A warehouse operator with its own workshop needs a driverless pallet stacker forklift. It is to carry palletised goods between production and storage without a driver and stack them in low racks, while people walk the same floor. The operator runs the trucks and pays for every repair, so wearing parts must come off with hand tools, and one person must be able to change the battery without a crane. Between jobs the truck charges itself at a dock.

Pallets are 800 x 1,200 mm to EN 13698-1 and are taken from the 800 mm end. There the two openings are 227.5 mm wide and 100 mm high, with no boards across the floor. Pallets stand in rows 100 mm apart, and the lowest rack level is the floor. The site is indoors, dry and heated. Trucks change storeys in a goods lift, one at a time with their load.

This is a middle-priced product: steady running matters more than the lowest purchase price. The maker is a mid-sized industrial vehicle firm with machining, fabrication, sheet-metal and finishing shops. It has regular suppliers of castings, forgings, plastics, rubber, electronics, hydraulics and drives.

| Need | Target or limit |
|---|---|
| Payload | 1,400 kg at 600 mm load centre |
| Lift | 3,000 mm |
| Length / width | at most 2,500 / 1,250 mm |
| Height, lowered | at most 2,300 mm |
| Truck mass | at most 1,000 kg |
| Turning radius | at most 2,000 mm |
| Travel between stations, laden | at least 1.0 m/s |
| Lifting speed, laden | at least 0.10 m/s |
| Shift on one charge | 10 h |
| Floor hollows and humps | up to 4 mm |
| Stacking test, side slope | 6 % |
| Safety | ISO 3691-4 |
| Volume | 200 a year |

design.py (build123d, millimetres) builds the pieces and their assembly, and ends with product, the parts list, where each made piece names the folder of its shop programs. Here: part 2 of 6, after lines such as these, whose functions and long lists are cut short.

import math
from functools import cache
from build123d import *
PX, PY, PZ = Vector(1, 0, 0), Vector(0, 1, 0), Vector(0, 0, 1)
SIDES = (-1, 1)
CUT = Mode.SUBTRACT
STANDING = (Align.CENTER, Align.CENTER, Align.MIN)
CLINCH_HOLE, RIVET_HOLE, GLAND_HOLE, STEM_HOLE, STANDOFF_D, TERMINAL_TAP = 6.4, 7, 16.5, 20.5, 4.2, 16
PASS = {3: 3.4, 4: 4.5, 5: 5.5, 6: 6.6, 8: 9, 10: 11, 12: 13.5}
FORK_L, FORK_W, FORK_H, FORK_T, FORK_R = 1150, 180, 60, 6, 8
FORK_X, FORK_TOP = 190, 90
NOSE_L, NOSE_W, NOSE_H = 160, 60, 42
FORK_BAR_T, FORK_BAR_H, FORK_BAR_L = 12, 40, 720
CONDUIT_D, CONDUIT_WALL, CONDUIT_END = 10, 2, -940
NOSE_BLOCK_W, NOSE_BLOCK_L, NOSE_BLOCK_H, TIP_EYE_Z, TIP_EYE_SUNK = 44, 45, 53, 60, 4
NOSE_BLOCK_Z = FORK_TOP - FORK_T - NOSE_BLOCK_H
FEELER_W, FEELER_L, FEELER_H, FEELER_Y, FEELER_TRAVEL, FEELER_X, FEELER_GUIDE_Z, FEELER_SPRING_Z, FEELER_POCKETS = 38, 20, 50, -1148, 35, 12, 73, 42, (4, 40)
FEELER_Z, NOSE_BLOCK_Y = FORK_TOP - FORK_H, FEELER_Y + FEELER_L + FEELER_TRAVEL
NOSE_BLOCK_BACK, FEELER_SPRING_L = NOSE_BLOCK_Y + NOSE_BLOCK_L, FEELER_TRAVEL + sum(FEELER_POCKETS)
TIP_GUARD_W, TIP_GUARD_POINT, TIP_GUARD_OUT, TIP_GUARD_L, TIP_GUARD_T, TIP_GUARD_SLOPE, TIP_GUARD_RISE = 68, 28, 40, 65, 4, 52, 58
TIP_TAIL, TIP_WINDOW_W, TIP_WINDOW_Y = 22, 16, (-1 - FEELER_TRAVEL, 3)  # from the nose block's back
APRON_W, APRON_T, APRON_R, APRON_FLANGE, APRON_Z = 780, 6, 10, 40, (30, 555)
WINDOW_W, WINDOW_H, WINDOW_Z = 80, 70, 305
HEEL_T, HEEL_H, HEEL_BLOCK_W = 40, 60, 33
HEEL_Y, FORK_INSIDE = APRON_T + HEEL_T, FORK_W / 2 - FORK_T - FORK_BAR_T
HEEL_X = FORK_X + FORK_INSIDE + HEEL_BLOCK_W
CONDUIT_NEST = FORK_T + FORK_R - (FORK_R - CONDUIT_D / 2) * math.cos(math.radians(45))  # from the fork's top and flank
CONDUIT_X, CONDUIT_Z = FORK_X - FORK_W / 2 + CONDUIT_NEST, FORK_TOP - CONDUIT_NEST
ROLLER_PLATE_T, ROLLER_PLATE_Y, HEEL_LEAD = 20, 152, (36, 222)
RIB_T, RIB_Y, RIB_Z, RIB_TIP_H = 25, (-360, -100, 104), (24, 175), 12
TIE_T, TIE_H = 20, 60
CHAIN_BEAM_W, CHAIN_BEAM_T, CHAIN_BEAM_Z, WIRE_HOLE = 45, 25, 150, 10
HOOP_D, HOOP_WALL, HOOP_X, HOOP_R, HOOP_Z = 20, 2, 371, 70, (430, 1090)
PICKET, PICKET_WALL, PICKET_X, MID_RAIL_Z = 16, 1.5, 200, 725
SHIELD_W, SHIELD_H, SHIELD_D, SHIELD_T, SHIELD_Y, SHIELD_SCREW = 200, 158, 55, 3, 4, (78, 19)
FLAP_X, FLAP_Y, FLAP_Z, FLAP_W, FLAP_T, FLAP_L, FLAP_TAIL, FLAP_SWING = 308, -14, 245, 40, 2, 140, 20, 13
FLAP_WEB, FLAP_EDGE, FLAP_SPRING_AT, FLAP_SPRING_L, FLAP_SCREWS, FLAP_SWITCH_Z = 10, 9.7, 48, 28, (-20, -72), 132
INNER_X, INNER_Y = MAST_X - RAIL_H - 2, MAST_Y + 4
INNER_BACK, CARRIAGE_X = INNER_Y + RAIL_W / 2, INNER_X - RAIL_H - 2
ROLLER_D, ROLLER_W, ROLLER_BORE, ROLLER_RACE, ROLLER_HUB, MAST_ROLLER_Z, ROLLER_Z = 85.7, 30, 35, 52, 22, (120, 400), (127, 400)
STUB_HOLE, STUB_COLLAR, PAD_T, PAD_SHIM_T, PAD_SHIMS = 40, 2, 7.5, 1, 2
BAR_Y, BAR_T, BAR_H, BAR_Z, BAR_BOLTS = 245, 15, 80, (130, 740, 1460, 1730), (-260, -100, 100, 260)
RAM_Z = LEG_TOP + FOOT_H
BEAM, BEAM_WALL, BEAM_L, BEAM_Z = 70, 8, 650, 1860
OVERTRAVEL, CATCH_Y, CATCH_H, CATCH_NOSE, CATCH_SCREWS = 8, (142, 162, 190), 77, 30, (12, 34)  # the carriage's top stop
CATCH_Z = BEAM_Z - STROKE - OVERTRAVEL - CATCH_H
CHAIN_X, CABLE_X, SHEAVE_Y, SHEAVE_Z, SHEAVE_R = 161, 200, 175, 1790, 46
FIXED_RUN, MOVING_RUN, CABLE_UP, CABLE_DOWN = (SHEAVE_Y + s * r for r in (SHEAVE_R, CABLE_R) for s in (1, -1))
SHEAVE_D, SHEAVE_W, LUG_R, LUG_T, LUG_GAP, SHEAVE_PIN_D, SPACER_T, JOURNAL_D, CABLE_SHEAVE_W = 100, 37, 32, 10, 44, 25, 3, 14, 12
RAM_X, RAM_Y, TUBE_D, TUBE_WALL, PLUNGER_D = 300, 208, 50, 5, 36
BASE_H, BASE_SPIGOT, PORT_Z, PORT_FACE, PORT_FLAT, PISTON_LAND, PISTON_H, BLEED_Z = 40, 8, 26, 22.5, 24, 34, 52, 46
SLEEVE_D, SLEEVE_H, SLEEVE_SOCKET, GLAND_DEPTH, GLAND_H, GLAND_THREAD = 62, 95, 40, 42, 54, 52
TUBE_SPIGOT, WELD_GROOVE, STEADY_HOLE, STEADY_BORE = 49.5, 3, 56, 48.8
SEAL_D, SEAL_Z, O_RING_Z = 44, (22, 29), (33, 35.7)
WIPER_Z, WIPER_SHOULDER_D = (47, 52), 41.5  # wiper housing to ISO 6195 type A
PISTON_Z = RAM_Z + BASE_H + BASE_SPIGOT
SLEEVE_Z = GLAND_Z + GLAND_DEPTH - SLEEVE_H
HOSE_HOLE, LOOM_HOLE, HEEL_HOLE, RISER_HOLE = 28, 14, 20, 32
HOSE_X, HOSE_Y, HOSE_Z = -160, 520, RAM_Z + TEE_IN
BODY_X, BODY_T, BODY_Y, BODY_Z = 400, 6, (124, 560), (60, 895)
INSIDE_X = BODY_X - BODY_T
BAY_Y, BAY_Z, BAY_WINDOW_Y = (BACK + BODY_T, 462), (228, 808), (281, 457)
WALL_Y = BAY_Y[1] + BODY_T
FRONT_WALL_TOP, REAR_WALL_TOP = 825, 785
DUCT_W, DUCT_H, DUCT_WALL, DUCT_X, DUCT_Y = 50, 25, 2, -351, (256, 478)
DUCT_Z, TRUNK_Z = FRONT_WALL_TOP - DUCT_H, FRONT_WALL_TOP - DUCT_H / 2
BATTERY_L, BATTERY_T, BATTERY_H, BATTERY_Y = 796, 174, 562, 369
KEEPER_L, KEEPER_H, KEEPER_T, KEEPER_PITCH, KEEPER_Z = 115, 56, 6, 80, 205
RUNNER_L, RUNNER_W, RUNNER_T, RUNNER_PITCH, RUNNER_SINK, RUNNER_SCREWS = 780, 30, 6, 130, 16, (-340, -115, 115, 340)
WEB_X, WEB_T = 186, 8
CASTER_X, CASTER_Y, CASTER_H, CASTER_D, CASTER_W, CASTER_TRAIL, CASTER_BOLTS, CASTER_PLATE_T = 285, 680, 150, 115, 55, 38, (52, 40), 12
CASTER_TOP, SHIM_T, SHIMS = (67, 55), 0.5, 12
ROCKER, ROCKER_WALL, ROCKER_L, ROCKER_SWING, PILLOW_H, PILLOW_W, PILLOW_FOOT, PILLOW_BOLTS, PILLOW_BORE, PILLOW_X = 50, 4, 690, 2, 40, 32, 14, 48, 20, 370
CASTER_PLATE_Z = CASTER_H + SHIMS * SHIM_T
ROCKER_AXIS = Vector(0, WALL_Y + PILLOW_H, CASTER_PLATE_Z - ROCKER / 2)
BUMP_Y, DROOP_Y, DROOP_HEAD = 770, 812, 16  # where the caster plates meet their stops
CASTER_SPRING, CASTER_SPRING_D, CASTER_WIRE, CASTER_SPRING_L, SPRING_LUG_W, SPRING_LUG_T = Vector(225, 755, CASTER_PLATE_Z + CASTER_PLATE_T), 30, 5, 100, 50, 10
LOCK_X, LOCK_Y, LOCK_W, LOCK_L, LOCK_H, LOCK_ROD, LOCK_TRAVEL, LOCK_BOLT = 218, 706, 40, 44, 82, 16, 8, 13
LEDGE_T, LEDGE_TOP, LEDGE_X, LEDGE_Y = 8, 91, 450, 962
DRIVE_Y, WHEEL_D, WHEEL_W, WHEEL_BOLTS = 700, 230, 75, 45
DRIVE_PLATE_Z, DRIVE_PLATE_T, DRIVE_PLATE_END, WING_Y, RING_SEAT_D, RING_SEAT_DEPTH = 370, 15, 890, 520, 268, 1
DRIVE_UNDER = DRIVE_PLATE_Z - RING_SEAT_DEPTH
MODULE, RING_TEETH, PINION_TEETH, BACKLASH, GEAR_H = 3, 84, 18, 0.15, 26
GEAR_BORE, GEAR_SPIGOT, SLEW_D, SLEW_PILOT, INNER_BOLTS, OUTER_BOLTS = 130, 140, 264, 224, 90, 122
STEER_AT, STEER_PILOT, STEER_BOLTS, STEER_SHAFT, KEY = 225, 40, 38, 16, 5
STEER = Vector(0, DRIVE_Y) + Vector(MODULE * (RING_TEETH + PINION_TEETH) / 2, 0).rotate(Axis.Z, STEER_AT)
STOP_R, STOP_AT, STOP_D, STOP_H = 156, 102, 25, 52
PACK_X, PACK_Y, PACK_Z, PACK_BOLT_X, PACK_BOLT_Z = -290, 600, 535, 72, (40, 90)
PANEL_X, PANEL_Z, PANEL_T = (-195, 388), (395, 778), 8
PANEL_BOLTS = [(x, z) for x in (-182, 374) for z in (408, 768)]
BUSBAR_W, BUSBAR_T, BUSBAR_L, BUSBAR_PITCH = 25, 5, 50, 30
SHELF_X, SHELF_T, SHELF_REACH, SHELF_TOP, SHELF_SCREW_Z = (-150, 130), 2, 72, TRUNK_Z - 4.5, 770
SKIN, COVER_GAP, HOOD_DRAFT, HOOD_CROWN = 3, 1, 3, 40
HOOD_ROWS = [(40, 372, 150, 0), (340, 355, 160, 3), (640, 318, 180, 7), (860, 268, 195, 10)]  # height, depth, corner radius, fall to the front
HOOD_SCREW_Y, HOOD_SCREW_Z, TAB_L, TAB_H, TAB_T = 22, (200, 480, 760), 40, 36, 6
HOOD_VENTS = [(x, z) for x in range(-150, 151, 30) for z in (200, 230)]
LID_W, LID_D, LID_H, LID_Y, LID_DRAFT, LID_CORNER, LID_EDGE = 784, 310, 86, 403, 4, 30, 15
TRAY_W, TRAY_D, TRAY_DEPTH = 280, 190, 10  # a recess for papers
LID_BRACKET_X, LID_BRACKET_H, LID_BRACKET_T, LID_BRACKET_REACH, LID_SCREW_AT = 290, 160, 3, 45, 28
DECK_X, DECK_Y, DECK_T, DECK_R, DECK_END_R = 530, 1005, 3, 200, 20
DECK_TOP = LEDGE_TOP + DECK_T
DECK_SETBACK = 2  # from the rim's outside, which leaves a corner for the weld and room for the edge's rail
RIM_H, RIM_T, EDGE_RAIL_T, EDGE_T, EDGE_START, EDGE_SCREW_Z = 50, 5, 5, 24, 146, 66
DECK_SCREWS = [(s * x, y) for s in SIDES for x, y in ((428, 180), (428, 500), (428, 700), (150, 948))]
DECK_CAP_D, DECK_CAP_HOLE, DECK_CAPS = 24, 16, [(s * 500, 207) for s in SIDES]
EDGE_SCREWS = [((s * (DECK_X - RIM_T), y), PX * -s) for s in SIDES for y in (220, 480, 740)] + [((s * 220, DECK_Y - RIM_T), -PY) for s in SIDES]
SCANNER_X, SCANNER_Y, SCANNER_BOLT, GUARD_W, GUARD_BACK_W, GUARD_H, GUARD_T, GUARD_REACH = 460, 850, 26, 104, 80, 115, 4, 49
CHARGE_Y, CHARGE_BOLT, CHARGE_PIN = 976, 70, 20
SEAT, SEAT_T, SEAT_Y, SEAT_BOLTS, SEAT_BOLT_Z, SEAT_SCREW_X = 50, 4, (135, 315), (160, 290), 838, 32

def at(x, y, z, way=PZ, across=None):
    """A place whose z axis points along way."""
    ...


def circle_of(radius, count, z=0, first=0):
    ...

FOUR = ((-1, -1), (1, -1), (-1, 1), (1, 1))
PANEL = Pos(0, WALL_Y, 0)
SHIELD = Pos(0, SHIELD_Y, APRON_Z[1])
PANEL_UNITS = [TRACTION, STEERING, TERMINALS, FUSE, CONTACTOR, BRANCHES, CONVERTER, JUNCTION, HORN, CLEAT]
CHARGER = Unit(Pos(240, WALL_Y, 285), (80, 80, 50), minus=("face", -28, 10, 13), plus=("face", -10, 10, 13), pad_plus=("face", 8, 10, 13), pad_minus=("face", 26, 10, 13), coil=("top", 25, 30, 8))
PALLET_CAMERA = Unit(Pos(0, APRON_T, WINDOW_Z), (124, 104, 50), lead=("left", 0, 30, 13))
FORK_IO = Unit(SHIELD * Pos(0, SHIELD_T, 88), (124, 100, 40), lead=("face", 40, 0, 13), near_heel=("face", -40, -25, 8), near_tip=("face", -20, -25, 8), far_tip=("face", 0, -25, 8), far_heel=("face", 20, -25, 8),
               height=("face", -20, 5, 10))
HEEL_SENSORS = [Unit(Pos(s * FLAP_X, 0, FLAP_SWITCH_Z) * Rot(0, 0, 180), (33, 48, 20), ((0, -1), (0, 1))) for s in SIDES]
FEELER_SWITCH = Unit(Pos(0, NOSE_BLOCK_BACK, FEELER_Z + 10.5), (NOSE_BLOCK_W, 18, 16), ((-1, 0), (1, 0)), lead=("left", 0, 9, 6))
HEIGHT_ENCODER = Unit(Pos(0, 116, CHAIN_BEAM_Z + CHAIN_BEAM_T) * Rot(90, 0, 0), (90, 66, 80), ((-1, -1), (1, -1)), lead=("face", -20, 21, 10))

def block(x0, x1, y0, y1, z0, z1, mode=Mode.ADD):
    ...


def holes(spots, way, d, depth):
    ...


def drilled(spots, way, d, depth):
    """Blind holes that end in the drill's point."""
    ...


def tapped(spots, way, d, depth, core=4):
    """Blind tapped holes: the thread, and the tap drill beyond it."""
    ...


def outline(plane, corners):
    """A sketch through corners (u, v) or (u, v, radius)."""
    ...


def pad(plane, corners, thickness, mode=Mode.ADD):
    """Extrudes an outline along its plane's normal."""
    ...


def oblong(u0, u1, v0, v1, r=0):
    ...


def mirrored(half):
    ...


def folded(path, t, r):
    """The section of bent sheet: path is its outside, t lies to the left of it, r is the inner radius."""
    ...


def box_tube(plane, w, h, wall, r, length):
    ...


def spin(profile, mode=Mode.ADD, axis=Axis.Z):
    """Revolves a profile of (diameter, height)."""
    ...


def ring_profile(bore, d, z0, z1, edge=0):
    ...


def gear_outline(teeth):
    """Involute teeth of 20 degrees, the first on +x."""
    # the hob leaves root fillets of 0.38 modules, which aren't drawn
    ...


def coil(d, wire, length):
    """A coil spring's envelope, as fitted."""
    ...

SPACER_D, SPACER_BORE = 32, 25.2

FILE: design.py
def make_sheave_spacer():
    with BuildPart() as p:
        spin(ring_profile(SPACER_BORE, SPACER_D, 0, SPACER_T))
    return p.part


PIN_X = CHAIN_X - LUG_GAP / 2 - LUG_T
PIN_SHANK, PIN_L, PIN_HEAD, PIN_TAP = LUG_GAP + 2 * LUG_T + 0.7, CABLE_X + CABLE_SHEAVE_W / 2 + 0.4 - PIN_X, 4, 12
PIN_PROFILE = [(JOURNAL_D - 1.2, PIN_L), (JOURNAL_D - 0.2, PIN_L - 0.5), (JOURNAL_D - 0.2, PIN_SHANK), (SHEAVE_PIN_D - 1, PIN_SHANK), (SHEAVE_PIN_D - 0.01, PIN_SHANK - 0.7), (SHEAVE_PIN_D - 0.01, 0), (32, 0)]


def make_sheave_pin():
    """Origin under its head. It slips through lugs and bearings (g6), and set screws hold it; the thin journal carries the cable sheave."""
    with BuildPart() as p:
        spin([(0, PIN_L), *PIN_PROFILE, (32, 1 - PIN_HEAD), (30, -PIN_HEAD), (0, -PIN_HEAD)])
        tapped([(0, 0, PIN_L)], -PZ, 6, PIN_TAP)
    return p.part


# ------------------------------------------------------------------------------------------------ rams

TUBE_BORE = TUBE_D - 2 * TUBE_WALL
BASE_TOP = [(TUBE_BORE - 2.2, BASE_H + BASE_SPIGOT), (TUBE_BORE - 0.2, BASE_H + BASE_SPIGOT - 1), (TUBE_BORE - 0.2, BASE_H), (TUBE_D - 2 * WELD_GROOVE, BASE_H), (TUBE_D, BASE_H - WELD_GROOVE)]
BASE_TAP, PORT_TAP, PORT_STUD, PASSAGE_R = 12, 15, 12, 6


def make_ram_base():
    with BuildPart() as p:
        spin([(0, BASE_H + BASE_SPIGOT), *BASE_TOP, (TUBE_D, 1), (TUBE_D - 2, 0), (0, 0)])
        tapped([(0, 0, 0)], PZ, 8, BASE_TAP)
        block(-TUBE_D, -PORT_FACE, -TUBE_D, TUBE_D, PORT_Z - PORT_FLAT / 2, PORT_Z + PORT_FLAT / 2, CUT)
        tapped([(-PORT_FACE, 0, PORT_Z)], PX, 14, PORT_TAP)  # port M14 x 1.5, ISO 9974
        holes([(-PASSAGE_R, 0, PORT_Z)], PZ, 4, BASE_H)
    return p.part


TUBE_L = SLEEVE_Z + SLEEVE_SOCKET - RAM_Z - BASE_H
SPIGOT_Z = TUBE_L - SLEEVE_SOCKET - 2


def make_ram_tube():
    """Both ends are ground square. The spigot runs true with the bore, and holds the sleeve within 1 mrad; the foot's seam lies in the base's bevel, and is dressed flush."""
    with BuildPart() as p:
        spin([(TUBE_BORE, 0), (TUBE_D, 0), (TUBE_D, SPIGOT_Z), (TUBE_SPIGOT, SPIGOT_Z), (TUBE_SPIGOT, TUBE_L), (TUBE_BORE, TUBE_L)])
    return p.part


SLEEVE_FLOOR, SLEEVE_THREAD, SLEEVE_SEAL_D = SLEEVE_H - GLAND_DEPTH - 0.5, (SLEEVE_H - 37, SLEEVE_H - 15), 53.2
SLEEVE_LOW = [(TUBE_SPIGOT + 1.04, 0), (TUBE_SPIGOT + 0.04, 0.5), (TUBE_SPIGOT + 0.04, SLEEVE_SOCKET), (TUBE_BORE + 1, SLEEVE_SOCKET)]
SLEEVE_MOUTH = [(SLEEVE_SEAL_D + 1.4, SLEEVE_H), (SLEEVE_SEAL_D, SLEEVE_H - 2), (SLEEVE_SEAL_D, SLEEVE_THREAD[1])]


def make_ram_sleeve():
    """Welded at the mouth of its long socket, too far from thread and seal to pull them."""
    with BuildPart() as p:
        spin([*SLEEVE_LOW, (TUBE_BORE + 1, SLEEVE_FLOOR), (GLAND_THREAD + 1, SLEEVE_FLOOR), (GLAND_THREAD + 1, SLEEVE_THREAD[0]), (GLAND_THREAD, SLEEVE_THREAD[0]), (GLAND_THREAD, SLEEVE_THREAD[1]),
              *reversed(SLEEVE_MOUTH), (SLEEVE_D - 1, SLEEVE_H), (SLEEVE_D, SLEEVE_H - 0.5), (SLEEVE_D, 1), (SLEEVE_D - 2, 0)])
        holes([(0, 0, BLEED_Z)], -PX, 6, SLEEVE_D)
    return p.part


GLAND_BORE, GLAND_RELIEF, GLAND_NOSE_D, O_RING = PLUNGER_D + 0.1, (23, 28), 49.5, (50, 2)
GLAND_OUTSIDE = [(GLAND_NOSE_D - 1, 0), (GLAND_NOSE_D, 0.5), (GLAND_NOSE_D, 5), (GLAND_THREAD, 6.25), (GLAND_THREAD, GLAND_RELIEF[1]), (SLEEVE_SEAL_D - 0.1, GLAND_RELIEF[1] + 1), (SLEEVE_SEAL_D - 0.1, GLAND_DEPTH), (SLEEVE_D, GLAND_DEPTH)]
GLAND_MOUTH = [(GLAND_BORE + 1, 0), (GLAND_BORE, 0.8)]


def make_ram_gland():
    with BuildPart() as p:
        spin([*GLAND_OUTSIDE, (SLEEVE_D, GLAND_H - 1), (SLEEVE_D - 2, GLAND_H), (GLAND_BORE, GLAND_H), *reversed(GLAND_MOUTH)])
        spin(ring_profile(GLAND_NOSE_D, SLEEVE_D, *GLAND_RELIEF), CUT)
        spin(ring_profile(O_RING[0], SLEEVE_D, *O_RING_Z), CUT)
        for z0, z1 in (SEAL_Z, WIPER_Z):
            holes([(0, 0, z0)], PZ, SEAL_D, z1 - z0)
        holes([(0, 0, WIPER_Z[1])], PZ, WIPER_SHOULDER_D, GLAND_H - WIPER_Z[1])
        drilled([(s * 26.5, 0, GLAND_H) for s in SIDES], -PZ, 4, 5)  # for a pin spanner
    return p.part


PISTON_WELL, PILOT_D, PILOT_H, PLUNGER_TAP = (22, 42), 20, 6, (34, 24)
PISTON_NECK = [(PILOT_D - 1.2, PISTON_H + PILOT_H), (PILOT_D - 0.02, PISTON_H + PILOT_H - 0.6), (PILOT_D - 0.02, PISTON_H),
               (PLUNGER_D - 1.5, PISTON_H), (PLUNGER_D - 0.5, PISTON_H - 0.5), (PLUNGER_D - 0.5, PISTON_LAND), (TUBE_BORE - 0.2, PISTON_LAND)]


def make_ram_piston():
    """Its pilot centres it on the plunger. It guides the plunger's foot and ends the stroke, with its neck short of the rod seal; oil passes through the cross hole."""
    with BuildPart() as p:
        spin([(PASS[12], PISTON_H + PILOT_H), *PISTON_NECK, (TUBE_BORE - 0.2, 1), (TUBE_BORE - 1.2, 0), (PISTON_WELL[0], 0), PISTON_WELL, (PASS[12], PISTON_WELL[1])])
        holes([(-PLUNGER_D / 2, 0, PISTON_LAND + 4)], PX, 4, PLUNGER_D)
    return p.part


PLUNGER_L = BEAM_Z - PISTON_Z - PISTON_H


def make_plunger():
    """The gland slides on over a fitting cone, which screws into the top."""
    with BuildPart() as p:
        Cylinder(PLUNGER_D / 2, PLUNGER_L, align=STANDING)
        drilled([(0, 0, 0)], PZ, PILOT_D, PILOT_H + 2)
        tapped([(0, 0, 0)], PZ, 12, PLUNGER_TAP[0], core=6)
        tapped([(0, 0, PLUNGER_L)], -PZ, 12, PLUNGER_TAP[1], core=6)
    return p.part


# ------------------------------------------------------------------------------------------------ carriage

def make_fork():
    """Origin on its top at the fork face. The flanges butt on the heel blocks; the top runs on under the heel bar."""
    bend, taper = FORK_R + FORK_T, math.atan((FORK_W - NOSE_W) / 2 / NOSE_L)
    flat = [(FORK_W / 2 - bend, APRON_T), (FORK_W / 2 - bend, NOSE_L - FORK_L + bend * math.tan(taper / 2)), (NOSE_W / 2 - bend / math.cos(taper), -FORK_L)]
    relief, closing = FORK_T / 2, 3.5  # the slit between shank and nose is welded shut, but drawn open
    with BuildPart() as p:
        pad(Plane.XY.offset(-FORK_T), mirrored([(FORK_INSIDE - 0.5, HEEL_Y), (FORK_INSIDE - 0.5, APRON_T), *flat]), FORK_T)
        for s in SIDES:
            heel, kink, tip = (Vector(s * x, y) for x, y in flat)
            for end, short in ((heel, 0), (tip, FORK_T)):
                way = (end - kink).normalized()
                out = way.cross(PZ) * math.copysign(1, s * way.Y)
                plane = Plane(kink + way * relief, x_dir=out, z_dir=out.cross(PZ))
                extrude(outline(plane, folded([(bend, -FORK_H), (bend, 0), (-1, 0)], FORK_T, FORK_R)), (end - kink).length - relief - short, dir=way)
                extrude(outline(plane, oblong(FORK_R, bend, -FORK_H, -bend - FORK_T)), closing, dir=-way)
            run = (tip - kink).length
            extrude(outline(Plane(kink, x_dir=way, z_dir=way.cross(PZ)), [(relief + 10, -FORK_H), (run, -FORK_H), (run, -NOSE_H)]), bend + 1, both=True, mode=CUT)
    return p.part


def make_fork_bar():
    with BuildPart() as p:
        block(-FORK_BAR_T / 2, FORK_BAR_T / 2, -FORK_BAR_L, 0, 0, FORK_BAR_H)
    return p.part


def make_tip_conduit():
    """Tack-welded into the fork's inner corner, over the fork bar; it takes the tip's lead from the heel block to beyond the leg."""
    with BuildPart() as p:
        spin(ring_profile(CONDUIT_D - 2 * CONDUIT_WALL, CONDUIT_D, 0, APRON_T - CONDUIT_END))
    return p.part


GUIDE_D, GUIDE_THREAD, SPRING_POCKET = 8, 11, 10.5
GUIDE_SPOTS = [Vector(s * FEELER_X, 0, FEELER_GUIDE_Z) for s in SIDES]


def make_nose_block():
    """Guides the feeler, and holds tip sensor and feeler switch. Origin on the floor under its front."""
    with BuildPart() as p:
        block(-NOSE_BLOCK_W / 2, NOSE_BLOCK_W / 2, 0, NOSE_BLOCK_L, NOSE_BLOCK_Z, NOSE_BLOCK_Z + NOSE_BLOCK_H)
        holes([(0, 0, TIP_EYE_Z)], PY, 12, NOSE_BLOCK_L)
        holes(GUIDE_SPOTS, PY, GUIDE_D + 0.2, NOSE_BLOCK_L)
        drilled([(0, 0, FEELER_SPRING_Z)], PY, SPRING_POCKET, FEELER_POCKETS[1] - 0.15)
        tapped(FEELER_SWITCH.spots(Pos(0, NOSE_BLOCK_Y, 0)), -PY, 5, 9)
    return p.part


def make_feeler_block():
    """Carries the tip guard on two shoulder screws; the tip sensor looks through it. Origin on the floor under its front."""
    with BuildPart() as p:
        block(-FEELER_W / 2, FEELER_W / 2, 0, FEELER_L, FEELER_Z, FEELER_Z + FEELER_H)
        holes([(0, 0, TIP_EYE_Z)], PY, 14, FEELER_L)
        holes(GUIDE_SPOTS, PY, 6, FEELER_L)
        drilled([(0, FEELER_L, FEELER_SPRING_Z)], -PY, SPRING_POCKET, FEELER_POCKETS[0] - 0.15)
        tapped([(s * FEELER_X, FEELER_L / 2, FEELER_Z) for s in SIDES], PZ, 5, 10)
    return p.part


def make_tip_guard():
    """A sprung tongue that feels ahead of the fork. Pushed back 5 mm, the window in its tail comes under the feeler switch; it gives way until the fork's own tip leads. Origin under the feeler block's front."""
    t, back, neck = TIP_GUARD_T, NOSE_BLOCK_BACK - FEELER_Y, 18
    tip, slope = Vector(0, -FORK_L - TIP_GUARD_OUT - FEELER_Y, -t), PY.rotate(Axis.X, TIP_GUARD_SLOPE)
    top, eye, end = tip + slope * TIP_GUARD_RISE, tip + slope * (TIP_EYE_Z - FEELER_Z + t) / slope.Z, back + TIP_TAIL
    with BuildPart() as p:
        pad(Plane.YZ.offset(-TIP_GUARD_POINT / 2), folded([(top.Y, top.Z), (tip.Y, tip.Z), (end, tip.Z)], t, t), TIP_GUARD_POINT)
        pad(Plane(tip), mirrored([(TIP_GUARD_POINT / 2, neck), (TIP_GUARD_W / 2, TIP_GUARD_L, 4), (NOSE_BLOCK_W / 2, end - tip.Y, 4)]), t)
        pad(Plane(tip, x_dir=-PX, z_dir=slope.cross(PX)), mirrored([(TIP_GUARD_POINT / 2, neck), (NOSE_W / 2 - FORK_T, TIP_GUARD_RISE, 4)]), t)
        pad(Plane.XY.offset(-t), oblong(-TIP_WINDOW_W / 2, TIP_WINDOW_W / 2, *(back + y for y in TIP_WINDOW_Y), 2), t, CUT)
        holes([(s * FEELER_X, FEELER_L / 2, 0) for s in SIDES], -PZ, PASS[5], t)
        holes([eye], slope.cross(PX), 16, t)
    return p.part


def make_apron():
    """Its flanges end 25 or more short of all that they pass, which leaves room for a finger (ISO 13854)."""
    half, (z0, z1) = APRON_W / 2, APRON_Z
    with BuildPart() as p:
        pad(Plane.XY.offset(z0), folded([(-half, APRON_FLANGE), (-half, 0), (half, 0), (half, APRON_FLANGE)], APRON_T, APRON_R), z1 - z0)
        for s in SIDES:
            block(s * FORK_X - FORK_W / 2 - 0.5, s * FORK_X + FORK_W / 2 + 0.5, 0, APRON_T, z0, FORK_TOP, CUT)
            holes([(s * FLAP_X, 0, FLAP_Z + z) for z in FLAP_SCREWS], PY, PASS[6], APRON_T)
            holes([(s * FLAP_X, 0, FLAP_SWITCH_Z)], PY, 8, APRON_T)
        pad(Plane.XZ.offset(-APRON_T), oblong(-WINDOW_W / 2, WINDOW_W / 2, WINDOW_Z - WINDOW_H / 2, WINDOW_Z + WINDOW_H / 2, 6), APRON_T, CUT)
        holes(PALLET_CAMERA.spots(), -PY, 5, APRON_T)
        holes([v for unit in HEEL_SENSORS for v in unit.spots()], PY, 5, APRON_T)
    return p.part


def make_heel_bar():
    with BuildPart() as p:
        block(-HEEL_X, HEEL_X, 0, HEEL_T, 0, HEEL_H)
    return p.part


def make_heel_block():
    """Carries a fork's flange and bar up into the heel bar. Its hole lies in line with the tip conduit."""
    with BuildPart() as p:
        Box(HEEL_BLOCK_W, HEEL_T, FORK_H)
        holes([(CONDUIT_X - FORK_X + FORK_INSIDE + HEEL_BLOCK_W / 2, -HEEL_T / 2, FORK_H / 2 - CONDUIT_NEST)], PY, CONDUIT_D - 2 * CONDUIT_WALL, HEEL_T)
    return p.part


def make_heel_rib():
    """Runs under the fork's top, in the slot of the leg, and turns the fork's moment up into the roller plate in one piece of plate."""
    (tip, full, back), (low, top), under = RIB_Y, RIB_Z, FORK_TOP - FORK_T
    with BuildPart() as p:
        pad(Plane.YZ.offset(-RIB_T / 2), [(tip, under), (tip, under - RIB_TIP_H), (full, low, 200), (back, low, 40), (back, top), (HEEL_Y, top), (HEEL_Y, under)], RIB_T)
    return p.part


def make_roller_plate():
    """Origin on the lower roller's axis. The top stop stands in the notch of its back edge."""
    low, notch = FORK_TOP - FORK_T, CATCH_Z + CATCH_H + 1
    corners = [(HEEL_Y, low), (ROLLER_PLATE_Y, low, 20), (ROLLER_PLATE_Y, CATCH_Z), (CATCH_Y[0], CATCH_Z), (CATCH_Y[0], notch), (ROLLER_PLATE_Y, notch + 10), (ROLLER_PLATE_Y, ROLLER_Z[1] + 40, 30),
               (50, APRON_Z[1]), (APRON_T, APRON_Z[1]), (APRON_T, FORK_TOP + HEEL_H), (HEEL_Y, FORK_TOP + HEEL_H)]
    with BuildPart() as p:
        pad(Plane.YZ.offset(-ROLLER_PLATE_T / 2), [(y - INNER_Y, z - ROLLER_Z[0], *r) for y, z, *r in corners], ROLLER_PLATE_T)
        holes([(-ROLLER_PLATE_T / 2, 0, z - ROLLER_Z[0]) for z in ROLLER_Z], PX, STUB_HOLE, ROLLER_PLATE_T)
        holes([(-ROLLER_PLATE_T / 2, HEEL_LEAD[0] - INNER_Y, HEEL_LEAD[1] - ROLLER_Z[0])], PX, HEEL_HOLE, ROLLER_PLATE_T)
        tapped([(0, CATCH_Y[0] - INNER_Y, CATCH_Z + z - ROLLER_Z[0]) for z in CATCH_SCREWS], -PY, 10, 24)
    return p.part


def make_carriage_stop():
    """Its nose meets the head beam while the upper rollers are still on their tracks. Origin in the corner of its notch."""
    foot, nose = (y - CATCH_Y[0] for y in CATCH_Y[1:])
    with BuildPart() as p:
        pad(Plane.YZ.offset(-ROLLER_PLATE_T / 2), [(0, 0), (foot, 0), (foot, CATCH_H - CATCH_NOSE, 4), (nose, CATCH_H - CATCH_NOSE / 2, 4), (nose, CATCH_H), (0, CATCH_H)], ROLLER_PLATE_T)
        holes([(0, 0, z) for z in CATCH_SCREWS], PY, PASS[10], foot)
    return p.part


BETWEEN_X = CARRIAGE_X - ROLLER_PLATE_T


def make_carriage_tie():
    """Origin at the top of the apron's back."""
    with BuildPart() as p:
        block(-BETWEEN_X, BETWEEN_X, 0, TIE_T, -TIE_H, 0)
        tapped([(s * SHIELD_SCREW[0], SHIELD_SCREW[1] - APRON_T, 0) for s in SIDES], -PZ, 6, 12)
    return p.part


def make_chain_beam():
    with BuildPart() as p:
        block(-BETWEEN_X, BETWEEN_X, RIB_Y[2], RIB_Y[2] + CHAIN_BEAM_W, 0, CHAIN_BEAM_T)
        holes([(s * CHAIN_X, MOVING_RUN) for s in SIDES], PZ, PASS[12], CHAIN_BEAM_T)
        holes([(s * CABLE_X, CABLE_DOWN) for s in SIDES], PZ, 12, CHAIN_BEAM_T)
        holes([(0, MOVING_RUN)], PZ, WIRE_HOLE, CHAIN_BEAM_T)
        tapped(HEIGHT_ENCODER.spots(Pos(0, 0, CHAIN_BEAM_Z)), -PZ, 5, 10)
    return p.part


def make_backrest_hoop():
    high = HOOP_Z[1] - HOOP_Z[0]
    with BuildPart() as p:
        with BuildLine(Plane.XZ):
            FilletPolyline((-HOOP_X, 0), (-HOOP_X, high), (HOOP_X, high), (HOOP_X, 0), radius=HOOP_R)
        with BuildSketch(Plane((-HOOP_X, 0, 0))):
            Circle(HOOP_D / 2)
            Circle(HOOP_D / 2 - HOOP_WALL, mode=CUT)
        sweep()
    return p.part


def picket(length):
    with BuildPart() as p:
        box_tube(Plane.XY, PICKET, PICKET, PICKET_WALL, 2 * PICKET_WALL, length)
    return p.part


def make_long_picket():
    return picket(HOOP_Z[1] - HOOP_D / 2 - APRON_Z[1])


def make_short_picket():
    return picket(HOOP_Z[1] - HOOP_D / 2 - MID_RAIL_Z - PICKET / 2)


def make_mid_rail():
    return picket(2 * PICKET_X - PICKET)


def make_io_shield():
    half, t = SHIELD_W / 2, SHIELD_T
    with BuildPart() as p:
        pad(Plane.XY.offset(3 * t), folded([(-half, SHIELD_D), (-half, 0), (half, 0), (half, SHIELD_D)], t, t), SHIELD_H - 3 * t)
        pad(Plane.YZ.offset(3 * t - half), folded([(0, 20), (0, 0), (30, 0)], t, t), SHIELD_W - 6 * t)
        holes([(s * SHIELD_SCREW[0], SHIELD_SCREW[1] - SHIELD_Y, 0) for s in SIDES], PZ, PASS[6], t)
        holes(FORK_IO.spots(SHIELD), -PY, CLINCH_HOLE, t)
    return p.part


def make_heel_flap():
    """Origin on its pivot, drawn upright. Swung out, its tail stops on the apron; pressed in, its toes take the pallet's push there. Its cheeks cover the heel sensor's flanks for the last 20 mm."""
    half, web, toe, knee = FLAP_W / 2, -FLAP_WEB - FLAP_T, -FLAP_Y, -FLAP_BLOCK_L
    with BuildPart() as p:
        pad(Plane.XY.offset(-FLAP_L), folded([(-half, toe), (-half, web), (half, web), (half, toe)], FLAP_T, FLAP_T), FLAP_L + FLAP_TAIL)
        pad(Plane.YZ.offset(-half), [(FLAP_EDGE, FLAP_TAIL), (FLAP_EDGE, knee), (toe, knee - 10), (toe, FLAP_TAIL)], FLAP_W, CUT)
        holes([(-half, 0, 0)], PX, 6.3, FLAP_W)
        holes([(0, web, -FLAP_SPRING_AT)], PY, 5, FLAP_T)
    return p.part


FLAP_BLOCK_W, FLAP_BLOCK_L, FLAP_BLOCK_FRONT, FLAP_PIN_HOLE, FLAP_PIN_L, FLAP_OUT = 35, 82, FLAP_T - FLAP_WEB, 5.97, 45, Rot(-FLAP_SWING, 0, 0)
SPRING_SEAT = (FLAP_OUT * Pos(0, FLAP_SPRING_L - FLAP_WEB, -FLAP_SPRING_AT)).position
SPRING_WAY = -PY.rotate(Axis.X, -FLAP_SWING)


def make_flap_block():
    """Origin on the pivot. It guides the flap's cheeks, and stays clear of their bends; its top is sawn at 45 degrees."""
    with BuildPart() as p:
        pad(Plane.YZ.offset(-FLAP_BLOCK_W / 2), [(-FLAP_Y, -FLAP_BLOCK_L), (-FLAP_Y, FLAP_WEB - FLAP_Y), (FLAP_BLOCK_FRONT, FLAP_WEB + FLAP_BLOCK_FRONT), (FLAP_BLOCK_FRONT, -FLAP_BLOCK_L)], FLAP_BLOCK_W)
        holes([(-FLAP_BLOCK_W / 2, 0, 0)], PX, FLAP_PIN_HOLE, FLAP_BLOCK_W)
        tapped([(0, -FLAP_Y, z) for z in FLAP_SCREWS], -PY, 6, 12)
        drilled([SPRING_SEAT + SPRING_WAY * FLAP_SPRING_L], -SPRING_WAY, SPRING_POCKET, FLAP_SPRING_L - 0.15)
    return p.part


SPRING_D, SPRING_WIRE = 10, 1


def make_flap_spring():
    return coil(SPRING_D, SPRING_WIRE, FLAP_SPRING_L)


def make_feeler_spring():
    return coil(SPRING_D, SPRING_WIRE, FEELER_SPRING_L)


# ------------------------------------------------------------------------------------------------ drive frame

def make_side_plate():
    """Origin on the floor under the battery's middle."""
    y = lambda v: v - BATTERY_Y
    with BuildPart() as p:
        plane = Plane.YZ.offset(-BODY_T / 2)
        pad(plane, [(y(BODY_Y[0]), BODY_Z[0], 10), (y(BODY_Y[1]), BODY_Z[0]), (y(BODY_Y[1]), BODY_Z[1]), (y(BODY_Y[0]), BODY_Z[1], 10)], BODY_T)
        pad(plane, oblong(*map(y, BAY_WINDOW_Y), *BAY_Z, 2), BODY_T, CUT)
        holes([(-BODY_T / 2, s * KEEPER_PITCH / 2, KEEPER_Z) for s in SIDES] + [(-BODY_T / 2, y(v), SEAT_BOLT_Z) for v in SEAT_BOLTS], PX, 6, BODY_T)
    return p.part


def bulkhead(top, bolt_hole, hose_x):
    block(-INSIDE_X, INSIDE_X, 0, BODY_T, BODY_Z[0], top)
    holes([(x, 0, z) for x in BAR_BOLTS for z in BAR_Z[:2]], PY, bolt_hole, BODY_T)
    holes([(hose_x, 0, HOSE_Z)], PY, HOSE_HOLE, BODY_T)


def make_front_bulkhead():
    with BuildPart() as p:
        bulkhead(FRONT_WALL_TOP, 14, 0)
        for s in SIDES:
            pad(Plane.XZ.offset(-BODY_T), oblong(*sorted((s * 25, s * 345)), 260, 510, 30), BODY_T, CUT)  # behind the apron
        block(DUCT_X - DUCT_W / 2, DUCT_X + DUCT_W / 2, 0, BODY_T, DUCT_Z, FRONT_WALL_TOP, CUT)
    return p.part


PILLOW_SPOTS = [Vector(u * PILLOW_X, 0, ROCKER_AXIS.Z + v * PILLOW_BOLTS) for u, v in FOUR]
REAR_WINDOWS = [(-150, 340, 430, 690), (-150, 150, 240, 345), (-350, -215, 240, 345), (-370, -205, 645, 715)]


def make_rear_bulkhead():
    with BuildPart() as p:
        bulkhead(REAR_WALL_TOP, 36, HOSE_X)  # a socket passes to the mast bolts
        for window in REAR_WINDOWS:
            pad(Plane.XZ.offset(-BODY_T), oblong(*window, 30), BODY_T, CUT)
        block(DUCT_X - DUCT_W / 2, DUCT_X + DUCT_W / 2, 0, BODY_T, REAR_WALL_TOP, DUCT_Z)
        holes(PILLOW_SPOTS, PY, PASS[10], BODY_T)
        holes(CHARGER.spots(Pos(0, BAY_Y[1], 0)), -PY, 5, BODY_T)
        holes([(x, 0, z) for x, z in PANEL_BOLTS] + [(PACK_X + s * PACK_BOLT_X, 0, PACK_Z + z) for s in SIDES for z in PACK_BOLT_Z], PY, 6, BODY_T)
    return p.part


def make_cable_duct():
    """Bridges the battery bay, 9 above the battery."""
    with BuildPart() as p:
        box_tube(Plane.XZ.offset(DUCT_Y[0] - DUCT_Y[1]), DUCT_W, DUCT_H, DUCT_WALL, 2 * DUCT_WALL, DUCT_Y[1] - DUCT_Y[0])
    return p.part


def make_battery_floor():
    middle, half = BATTERY_Y - BAY_Y[0], (RUNNER_PITCH - RUNNER_W) / 2 - 2
    with BuildPart() as p:
        block(-INSIDE_X, INSIDE_X, 0, BAY_Y[1] - BAY_Y[0], -BODY_T, 0)
        pad(Plane.XY.offset(-BODY_T), oblong(40 - INSIDE_X, INSIDE_X - 40, middle - half, middle + half, 20), BODY_T, CUT)  # between the runners
        holes([(x, middle + s * RUNNER_PITCH / 2) for x in RUNNER_SCREWS for s in SIDES], -PZ, 6, BODY_T)
    return p.part


def make_battery_runner():
    """The battery slides on a pair of them, clear of the window's sill."""
    with BuildPart() as p:
        Box(RUNNER_L, RUNNER_W, RUNNER_T, align=STANDING)
        with Locations(*[(x, 0, RUNNER_T) for x in RUNNER_SCREWS]):
            CounterSinkHole(PASS[6] / 2, RUNNER_SINK / 2, counter_sink_angle=90)
    return p.part


rocked = lambda y, z, angle: ROCKER_AXIS + (Vector(0, y, z) - ROCKER_AXIS).rotate(Axis.X, angle)
WEB_Z, DROOP_SPOT = rocked(BUMP_Y, CASTER_SPRING.Z, ROCKER_SWING).Z, rocked(DROOP_Y, CASTER_PLATE_Z - DROOP_HEAD / 2, -ROCKER_SWING)


def make_drive_web():
    """Origin at the rear bulkhead, on the floor. Its lower edge is the rocker's upper stop, the head of a screw in it the lower one."""
    step = BUMP_Y - WALL_Y + 15
    with BuildPart() as p:
        plane = Plane.YZ.offset(-WEB_T / 2)
        pad(plane, [(0, WEB_Z), (step, WEB_Z, 8), (step, 120, 10), (392, LEDGE_TOP), (444, LEDGE_TOP), (DRIVE_PLATE_END - WALL_Y, DRIVE_UNDER), (0, DRIVE_UNDER)], WEB_T)
        pad(plane, oblong(70, 190, 225, 320, 40), WEB_T, CUT)
        pad(plane, oblong(340, 395, 185, 335, 25), WEB_T, CUT)
        holes([DROOP_SPOT - Vector(WEB_T / 2, WALL_Y)], PX, 10, WEB_T)
    return p.part

STOP_SPOTS = [Vector(0, STOP_R).rotate(Axis.Z, s * STOP_AT) for s in SIDES]
STEER_SPOTS = circle_of(STEER_BOLTS, 4)
DRIVE_CLAMPS = [(s * 160, 160) for s in SIDES] + [(160, -190), (-60, -200)]


def make_drive_plate():
    """Origin under it, on the steering axis. Its wings reach the side plates; the slewing ring's seat and both bores are milled in the welded frame."""
    half, steer = WEB_X + WEB_T / 2, STEER - Vector(0, DRIVE_Y)
    with BuildPart() as p:
        pad(Plane.XY, [(x, y - DRIVE_Y, *r) for x, y, *r in mirrored([(INSIDE_X, WALL_Y), (INSIDE_X, WING_Y), (half, WING_Y, 20), (half, DRIVE_PLATE_END)])], DRIVE_PLATE_T)
        holes([(0, 0)], PZ, RING_SEAT_D, RING_SEAT_DEPTH)
        for spots, d in (([(0, 0)], SLEW_PILOT), ([steer], STEER_PILOT), ([(HOSE_X, HOSE_Y - DRIVE_Y)], HOSE_HOLE), (circle_of(OUTER_BOLTS, 8, first=22.5), PASS[8]),
                         ([steer + v for v in STEER_SPOTS], 6), ([(0, STOP_R)], 12.5), (DRIVE_CLAMPS, 11)):
            holes(spots, PZ, d, DRIVE_PLATE_T)
    return p.part


def make_steering_stop():
    """The gear case's lug meets it 2 degrees beyond the steering range."""
    with BuildPart() as p:
        Cylinder(STOP_D / 2, STOP_H, align=STANDING)
    return p.part


CASTER_SPOTS = [Vector(u * CASTER_BOLTS[0], v * CASTER_BOLTS[1]) for u, v in FOUR]
SHIM_STOPS = [Vector(s * 20, CASTER_TOP[1] + 4.2) for s in SIDES]  # M8 set screws in front of the shims


def make_rocker_tube():
    """Both casters ride on it: they give together, so that the drive wheel keeps its load. With the forks over 500 mm the rocker locks hold it where it stands."""
    with BuildPart() as p:
        box_tube(Plane.YZ.offset(-ROCKER_L / 2), ROCKER, ROCKER, ROCKER_WALL, 2 * ROCKER_WALL, ROCKER_L)
    return p.part


JOURNAL_FLANGE, JOURNAL_END, JOURNAL_PLUG = (64, PILLOW_X - PILLOW_W / 2 - 1 - ROCKER_L / 2), PILLOW_X + PILLOW_W / 2 - ROCKER_L / 2, ROCKER - 2 * ROCKER_WALL - 0.4
JOURNAL_OUT = [(PILLOW_BORE - 2, JOURNAL_END), (PILLOW_BORE - 0.06, JOURNAL_END - 1), (PILLOW_BORE - 0.06, JOURNAL_FLANGE[1]), JOURNAL_FLANGE]
JOURNAL_IN = [(JOURNAL_PLUG - 2, -8), (JOURNAL_PLUG, -7), (JOURNAL_PLUG, 0), (JOURNAL_FLANGE[0], 0)]


def make_rocker_journal():
    """Origin on the tube's end."""
    with BuildPart() as p:
        spin([(0, JOURNAL_END), *JOURNAL_OUT, *reversed(JOURNAL_IN), (0, JOURNAL_IN[0][1])])
    return p.part


def make_caster_plate():
    """An arm of the rocker; origin on the caster's swivel axis. Its inner edge runs under the drive web, its nose beside it."""
    under, beside, start, end, out = WEB_X - WEB_T, WEB_X + WEB_T / 2 + 3, ROCKER_AXIS.Y - ROCKER / 2 + 2 * ROCKER_WALL, DROOP_Y + 12, CASTER_X + CASTER_TOP[0]
    corners = [(under, start), (ROCKER_L / 2 - 10, start), (out, CASTER_Y - CASTER_TOP[1], 20), (out, CASTER_Y + CASTER_TOP[1], 15), (250, BUMP_Y, 20), (215, end, 8), (beside, end), (beside, BUMP_Y), (under, BUMP_Y)]
    with BuildPart() as p:
        pad(Plane.XY.offset(-CASTER_PLATE_T / 2), [(x - CASTER_X, y - CASTER_Y, *r) for x, y, *r in corners], CASTER_PLATE_T)
        holes([v - PZ * CASTER_PLATE_T / 2 for v in CASTER_SPOTS], PZ, 10, CASTER_PLATE_T)
        holes([v - PZ * CASTER_PLATE_T / 2 for v in SHIM_STOPS], PZ, 8, CASTER_PLATE_T)
        holes([(CASTER_SPRING.X - CASTER_X, CASTER_SPRING.Y - CASTER_Y, -CASTER_PLATE_T / 2)], PZ, 12, CASTER_PLATE_T)
    return p.part


LOCK_SPOTS = [Vector(0, s * LOCK_BOLT) for s in SIDES]


def make_spring_lug():
    """Carries the rocker lock too. Origin on the axis of the caster spring."""
    half, web, lock = SPRING_LUG_W / 2, WEB_X + WEB_T / 2 - CASTER_SPRING.X, Vector(LOCK_X - CASTER_SPRING.X, LOCK_Y - CASTER_SPRING.Y, -SPRING_LUG_T / 2)
    start = lock.Y - LOCK_L / 2 - 2
    with BuildPart() as p:
        pad(Plane.XY.offset(-SPRING_LUG_T / 2), [(web, start), (half, start, 15), (half, half, 15), (web, half)], SPRING_LUG_T)
        holes([(0, 0, -SPRING_LUG_T / 2)], PZ, 12, SPRING_LUG_T)
        holes([lock + v for v in LOCK_SPOTS], PZ, PASS[8], SPRING_LUG_T)
    return p.part


def make_caster_spring():
    """The pair presses the casters down with 1.8 kN; the rest of this end's weight stays on the drive wheel."""
    return coil(CASTER_SPRING_D, CASTER_WIRE, CASTER_SPRING_L)


def make_caster_shim():
    """As the drive tyre wears, shims are drawn out past the slackened screws, so that the rocker stays in the middle of its swing."""
    with BuildPart() as p:
        pad(Plane.XY, oblong(-CASTER_TOP[0], CASTER_TOP[0], -CASTER_TOP[1], CASTER_TOP[1], 6), SHIM_T)
        for s in SIDES:
            block(s * CASTER_BOLTS[0] - PASS[10] / 2, s * CASTER_BOLTS[0] + PASS[10] / 2, -CASTER_TOP[1], CASTER_BOLTS[1], 0, SHIM_T, CUT)
            holes([(s * CASTER_BOLTS[0], CASTER_BOLTS[1])], PZ, PASS[10], SHIM_T)
    return p.part


def make_ledge():
    """Carries bumper and hood."""
    start = BODY_Y[0] + 10
    with BuildPart() as p:
        pad(Plane.XY.offset(-LEDGE_T), [(-BODY_X, start), (-LEDGE_X, start, 10), (-LEDGE_X, LEDGE_Y, 200), (LEDGE_X, LEDGE_Y, 200), (LEDGE_X, start, 10), (BODY_X, start),
                                        (BODY_X, BODY_Y[1]), (386, BODY_Y[1]), (380, 885, 140), (-380, 885, 140), (-386, BODY_Y[1]), (-BODY_X, BODY_Y[1])], LEDGE_T)
        holes(DECK_SCREWS, -PZ, 8, LEDGE_T)
    return p.part


def make_hood_tab():
    """Origin on the hood's inside, at its screw."""
    with BuildPart() as p:
        block(-TAB_H / 2, TAB_H / 2, -HOOD_SCREW_Y, TAB_L - HOOD_SCREW_Y, -TAB_T, 0)
        holes([(0, 0, 0)], -PZ, 6, TAB_T)
    return p.part


def make_lid_bracket():
    with BuildPart() as p:
        pad(Plane.YZ.offset(-20), folded([(LID_BRACKET_REACH, 0), (0, 0), (0, -LID_BRACKET_H)], LID_BRACKET_T, LID_BRACKET_T), 40)
        holes([(0, LID_SCREW_AT, 0)], -PZ, CLINCH_HOLE, LID_BRACKET_T)
    return p.part


def make_battery_keeper():
    """Origin between its screws."""
    with BuildPart() as p:
        pad(Plane.XY, oblong(-KEEPER_L / 2, KEEPER_L / 2, -14, KEEPER_H - 14, 8), KEEPER_T)
        holes([(s * KEEPER_PITCH / 2, 0, 0) for s in SIDES], PZ, PASS[6], KEEPER_T)
    return p.part


SHELF_SPOTS = [Vector(x, 0, SHELF_SCREW_Z) for x in (SHELF_X[0] + 25, SHELF_X[1] - 25)]


def make_electrical_panel():
    with BuildPart() as p:
        pad(Plane.XZ.offset(-PANEL_T), oblong(*PANEL_X, *PANEL_Z, 5), PANEL_T)
        holes([(x, 0, z) for x, z in PANEL_BOLTS], PY, PASS[6], PANEL_T)
        holes([v for unit in PANEL_UNITS for v in unit.spots(PANEL)] + [v + PY * PANEL_T for v in SHELF_SPOTS], -PY, 5, PANEL_T)
    return p.part


def make_cable_shelf():
    """The four cables to the cabinet lie on it, each tied through a pair of its slots. Origin on the panel's face."""
    with BuildPart() as p:
        pad(Plane.YZ.offset(SHELF_X[0]), folded([(SHELF_REACH, SHELF_TOP), (0, SHELF_TOP), (0, SHELF_SCREW_Z - 8)], SHELF_T, 2 * SHELF_T), SHELF_X[1] - SHELF_X[0])
        holes(SHELF_SPOTS, PY, PASS[5], SHELF_T)
        with Locations((sum(SHELF_X) / 2, SHELF_REACH - 25, SHELF_TOP)), GridLocations(120, 0, 3, 1), GridLocations(12, 0, 2, 1):
            Box(4, 42, 2 * SHELF_T, mode=CUT)
    return p.part


def make_busbar():
    with BuildPart() as p:
        Box(BUSBAR_L, BUSBAR_W, BUSBAR_T, align=STANDING)
        holes([(s * BUSBAR_PITCH / 2, 0) for s in SIDES], PZ, PASS[8], BUSBAR_T)
    return p.part


# ------------------------------------------------------------------------------------------------ steering gears

RING_FACE, GEAR_PILOT = GEAR_H - 2, 4
RING_TOP = [(GEAR_SPIGOT - 1.6, GEAR_H + GEAR_PILOT), (GEAR_SPIGOT - 0.05, GEAR_H + GEAR_PILOT - 0.8), (GEAR_SPIGOT - 0.05, GEAR_H), (204, GEAR_H), (204, RING_FACE)]


def make_ring_gear():
    with BuildPart() as p:
        extrude(gear_outline(RING_TEETH), RING_FACE, dir=PZ)
        spin([(0, GEAR_H + GEAR_PILOT), *RING_TOP, (0, RING_FACE)])
        spin([(0, 0), (GEAR_BORE + 2, 0), (GEAR_BORE, 1), (GEAR_BORE, GEAR_H + GEAR_PILOT), (0, GEAR_H + GEAR_PILOT)], CUT)
        holes(circle_of(INNER_BOLTS, 8, first=22.5), PZ, PASS[8], GEAR_H)
    return p.part


KEYWAY = STEER_SHAFT / 2 + 2.3  # DIN 6885


def make_steering_pinion():
    with BuildPart() as p:
        extrude(gear_outline(PINION_TEETH), GEAR_H, dir=PZ)
        spin([(0, 0), (STEER_SHAFT, 0), (STEER_SHAFT, GEAR_H - 0.5), (STEER_SHAFT + 1, GEAR_H), (0, GEAR_H)], CUT)
        block(0, KEYWAY, -KEY / 2, KEY / 2, 0, GEAR_H, CUT)
    return p.part


# ------------------------------------------------------------------------------------------------ covers and bumper

def hood_section(z, depth, corner, fall, inset):
    lean, behind = math.tan(math.radians(HOOD_DRAFT)), 30
    plane = Plane((0, 0, z), x_dir=PX, z_dir=PZ.rotate(Axis.X, -fall))
    run = math.cos(math.radians(fall))
    return outline(plane, mirrored([(BODY_X - inset + behind * lean, -behind / run), (BODY_X - inset - (depth - inset) * lean, (depth - inset) / run, corner - inset)]))


@cache
def hood_body(inset):
    """The hood's outside, or with an inset the tool that it is formed over. Origin on the floor under its open back."""
    z, depth, corner, fall = HOOD_ROWS[-1]
    r = HOOD_CROWN - inset
    with BuildPart() as p:
        loft([hood_section(*row, inset) for row in HOOD_ROWS])
        loft([hood_section(z + r * math.sin(a), depth - 9 * math.sin(a), corner, fall, inset + r * (1 - math.cos(a))) for a in map(math.radians, range(0, 81, 20))])
    return p.part


def hood_screw_place(s, z):
    """On the hood's inside; z points outward, y to the front."""
    out = (PX * s).rotate(Axis.Z, s * HOOD_DRAFT)
    return at(*(Vector(s * (BODY_X - SKIN), 0.3, z) + PY.rotate(Axis.Z, s * HOOD_DRAFT) * HOOD_SCREW_Y), out, PZ * -s)


def make_hood():
    outside, inside = hood_body(0), hood_body(SKIN)
    with BuildPart() as p:
        add(outside)
        add(inside, mode=CUT)
        block(-BODY_X - 10, BODY_X + 10, COVER_GAP, 400, LEDGE_TOP + COVER_GAP, 1000, Mode.INTERSECT)
        with Locations(*[hood_screw_place(s, z) for s in SIDES for z in HOOD_SCREW_Z]):
            Cylinder(4, 4 * SKIN, mode=CUT)
        holes([(x, 300, z) for x, z in HOOD_VENTS], PY, 10, 100)
    return p.part


@cache
def lid_body(inset, below=0):
    flare = below * math.tan(math.radians(LID_DRAFT)) - inset
    with BuildPart() as p:
        with BuildSketch(Plane.XY.offset(-below)):
            RectangleRounded(LID_W + 2 * flare, LID_D + 2 * flare, LID_CORNER + flare)
        extrude(amount=LID_H - inset + below, taper=LID_DRAFT)
        fillet(p.edges().group_by(Axis.Z)[-1], LID_EDGE - inset)
        with BuildSketch(Plane.XY.offset(LID_H - inset)):
            RectangleRounded(TRAY_W + 0.8 * inset, TRAY_D + 0.8 * inset, LID_CORNER + 0.4 * inset)
        extrude(amount=-TRAY_DEPTH, taper=45, mode=CUT)
        for z, r in ((LID_H - inset, 12 - inset), (LID_H - inset - TRAY_DEPTH, 8 + inset)):
            fillet([e for e in p.edges() if abs(e.center().Z - z) < 0.01 and abs(e.center().X) < TRAY_W / 2 + 5 and abs(e.center().Y) < TRAY_D / 2 + 5], r)
    return p.part


LID_SCREWS = [(s * LID_BRACKET_X, y) for s in SIDES for y in (BAY_Y[0] + LID_SCREW_AT, BAY_Y[1] - LID_SCREW_AT)]


def make_battery_lid():
    outside, inside = lid_body(0), lid_body(SKIN, 20)
    with BuildPart() as p:
        add(outside)
        add(inside, mode=CUT)
        holes([(x, y - LID_Y, LID_H) for x, y in LID_SCREWS], -PZ, 7, SKIN)
    return p.part


SCANNER_PLACES = [Pos(s * SCANNER_X, SCANNER_Y, DECK_TOP) * Rot(0, 0, -45 * s) for s in SIDES]
DECK_GAP = 2


def make_bumper_deck():
    front = BODY_Y[1] + HOOD_ROWS[0][1]
    inside = [(BODY_X + DECK_GAP, BODY_Y[0]), (BODY_X + DECK_GAP, BODY_Y[1]), (BODY_X + DECK_GAP - HOOD_ROWS[0][1] * math.tan(math.radians(HOOD_DRAFT)), front, HOOD_ROWS[0][2])]
    outside = [(DECK_X - DECK_SETBACK, BODY_Y[0], DECK_END_R), (DECK_X - DECK_SETBACK, DECK_Y - DECK_SETBACK, DECK_R - DECK_SETBACK)]
    with BuildPart() as p:
        pad(Plane.XY, mirrored(outside) + mirrored(inside)[::-1], DECK_T)
        holes(DECK_SCREWS, PZ, PASS[8], DECK_T)
        holes(DECK_CAPS, PZ, DECK_CAP_HOLE, DECK_T)
        for place in SCANNER_PLACES:
            holes([(place * Pos(s * SCANNER_BOLT, 0, -DECK_TOP)).position for s in SIDES], PZ, PASS[5], DECK_T)
            holes([(place.position.X, place.position.Y)], PZ, 16, DECK_T)
        holes([(s * CHARGE_BOLT, CHARGE_Y) for s in SIDES], PZ, PASS[6], DECK_T)
        holes([(s * CHARGE_PIN, CHARGE_Y) for s in SIDES], PZ, 16, DECK_T)
    return p.part


EDGE_LEAD = (300, DECK_Y, EDGE_SCREW_Z)


def bumper_band(x, r, t):
    """The plan of a band that runs round the bumper, x being its inside."""
    y = DECK_Y + x - DECK_X
    return mirrored([(x, EDGE_START), (x, y, r)]) + mirrored([(x + t, EDGE_START), (x + t, y + t, r + t)])[::-1]


def make_bumper_rim():
    t, end = RIM_T, BODY_X + DECK_GAP
    outside = [(end, BODY_Y[0]), (DECK_X, BODY_Y[0], DECK_END_R), (DECK_X, DECK_Y, DECK_R)]
    inside = [(end, BODY_Y[0] + t), (DECK_X - t, BODY_Y[0] + t, DECK_END_R - t), (DECK_X - t, DECK_Y - t, DECK_R - t)]
    with BuildPart() as p:
        pad(Plane.XY.offset(LEDGE_TOP - RIM_H), mirrored(outside) + mirrored(inside)[::-1], RIM_H)
        for (x, y), way in EDGE_SCREWS:
            holes([(x, y, EDGE_SCREW_Z)], -way, PASS[5], t)
        holes([EDGE_LEAD], -PY, 12, t)
    return p.part
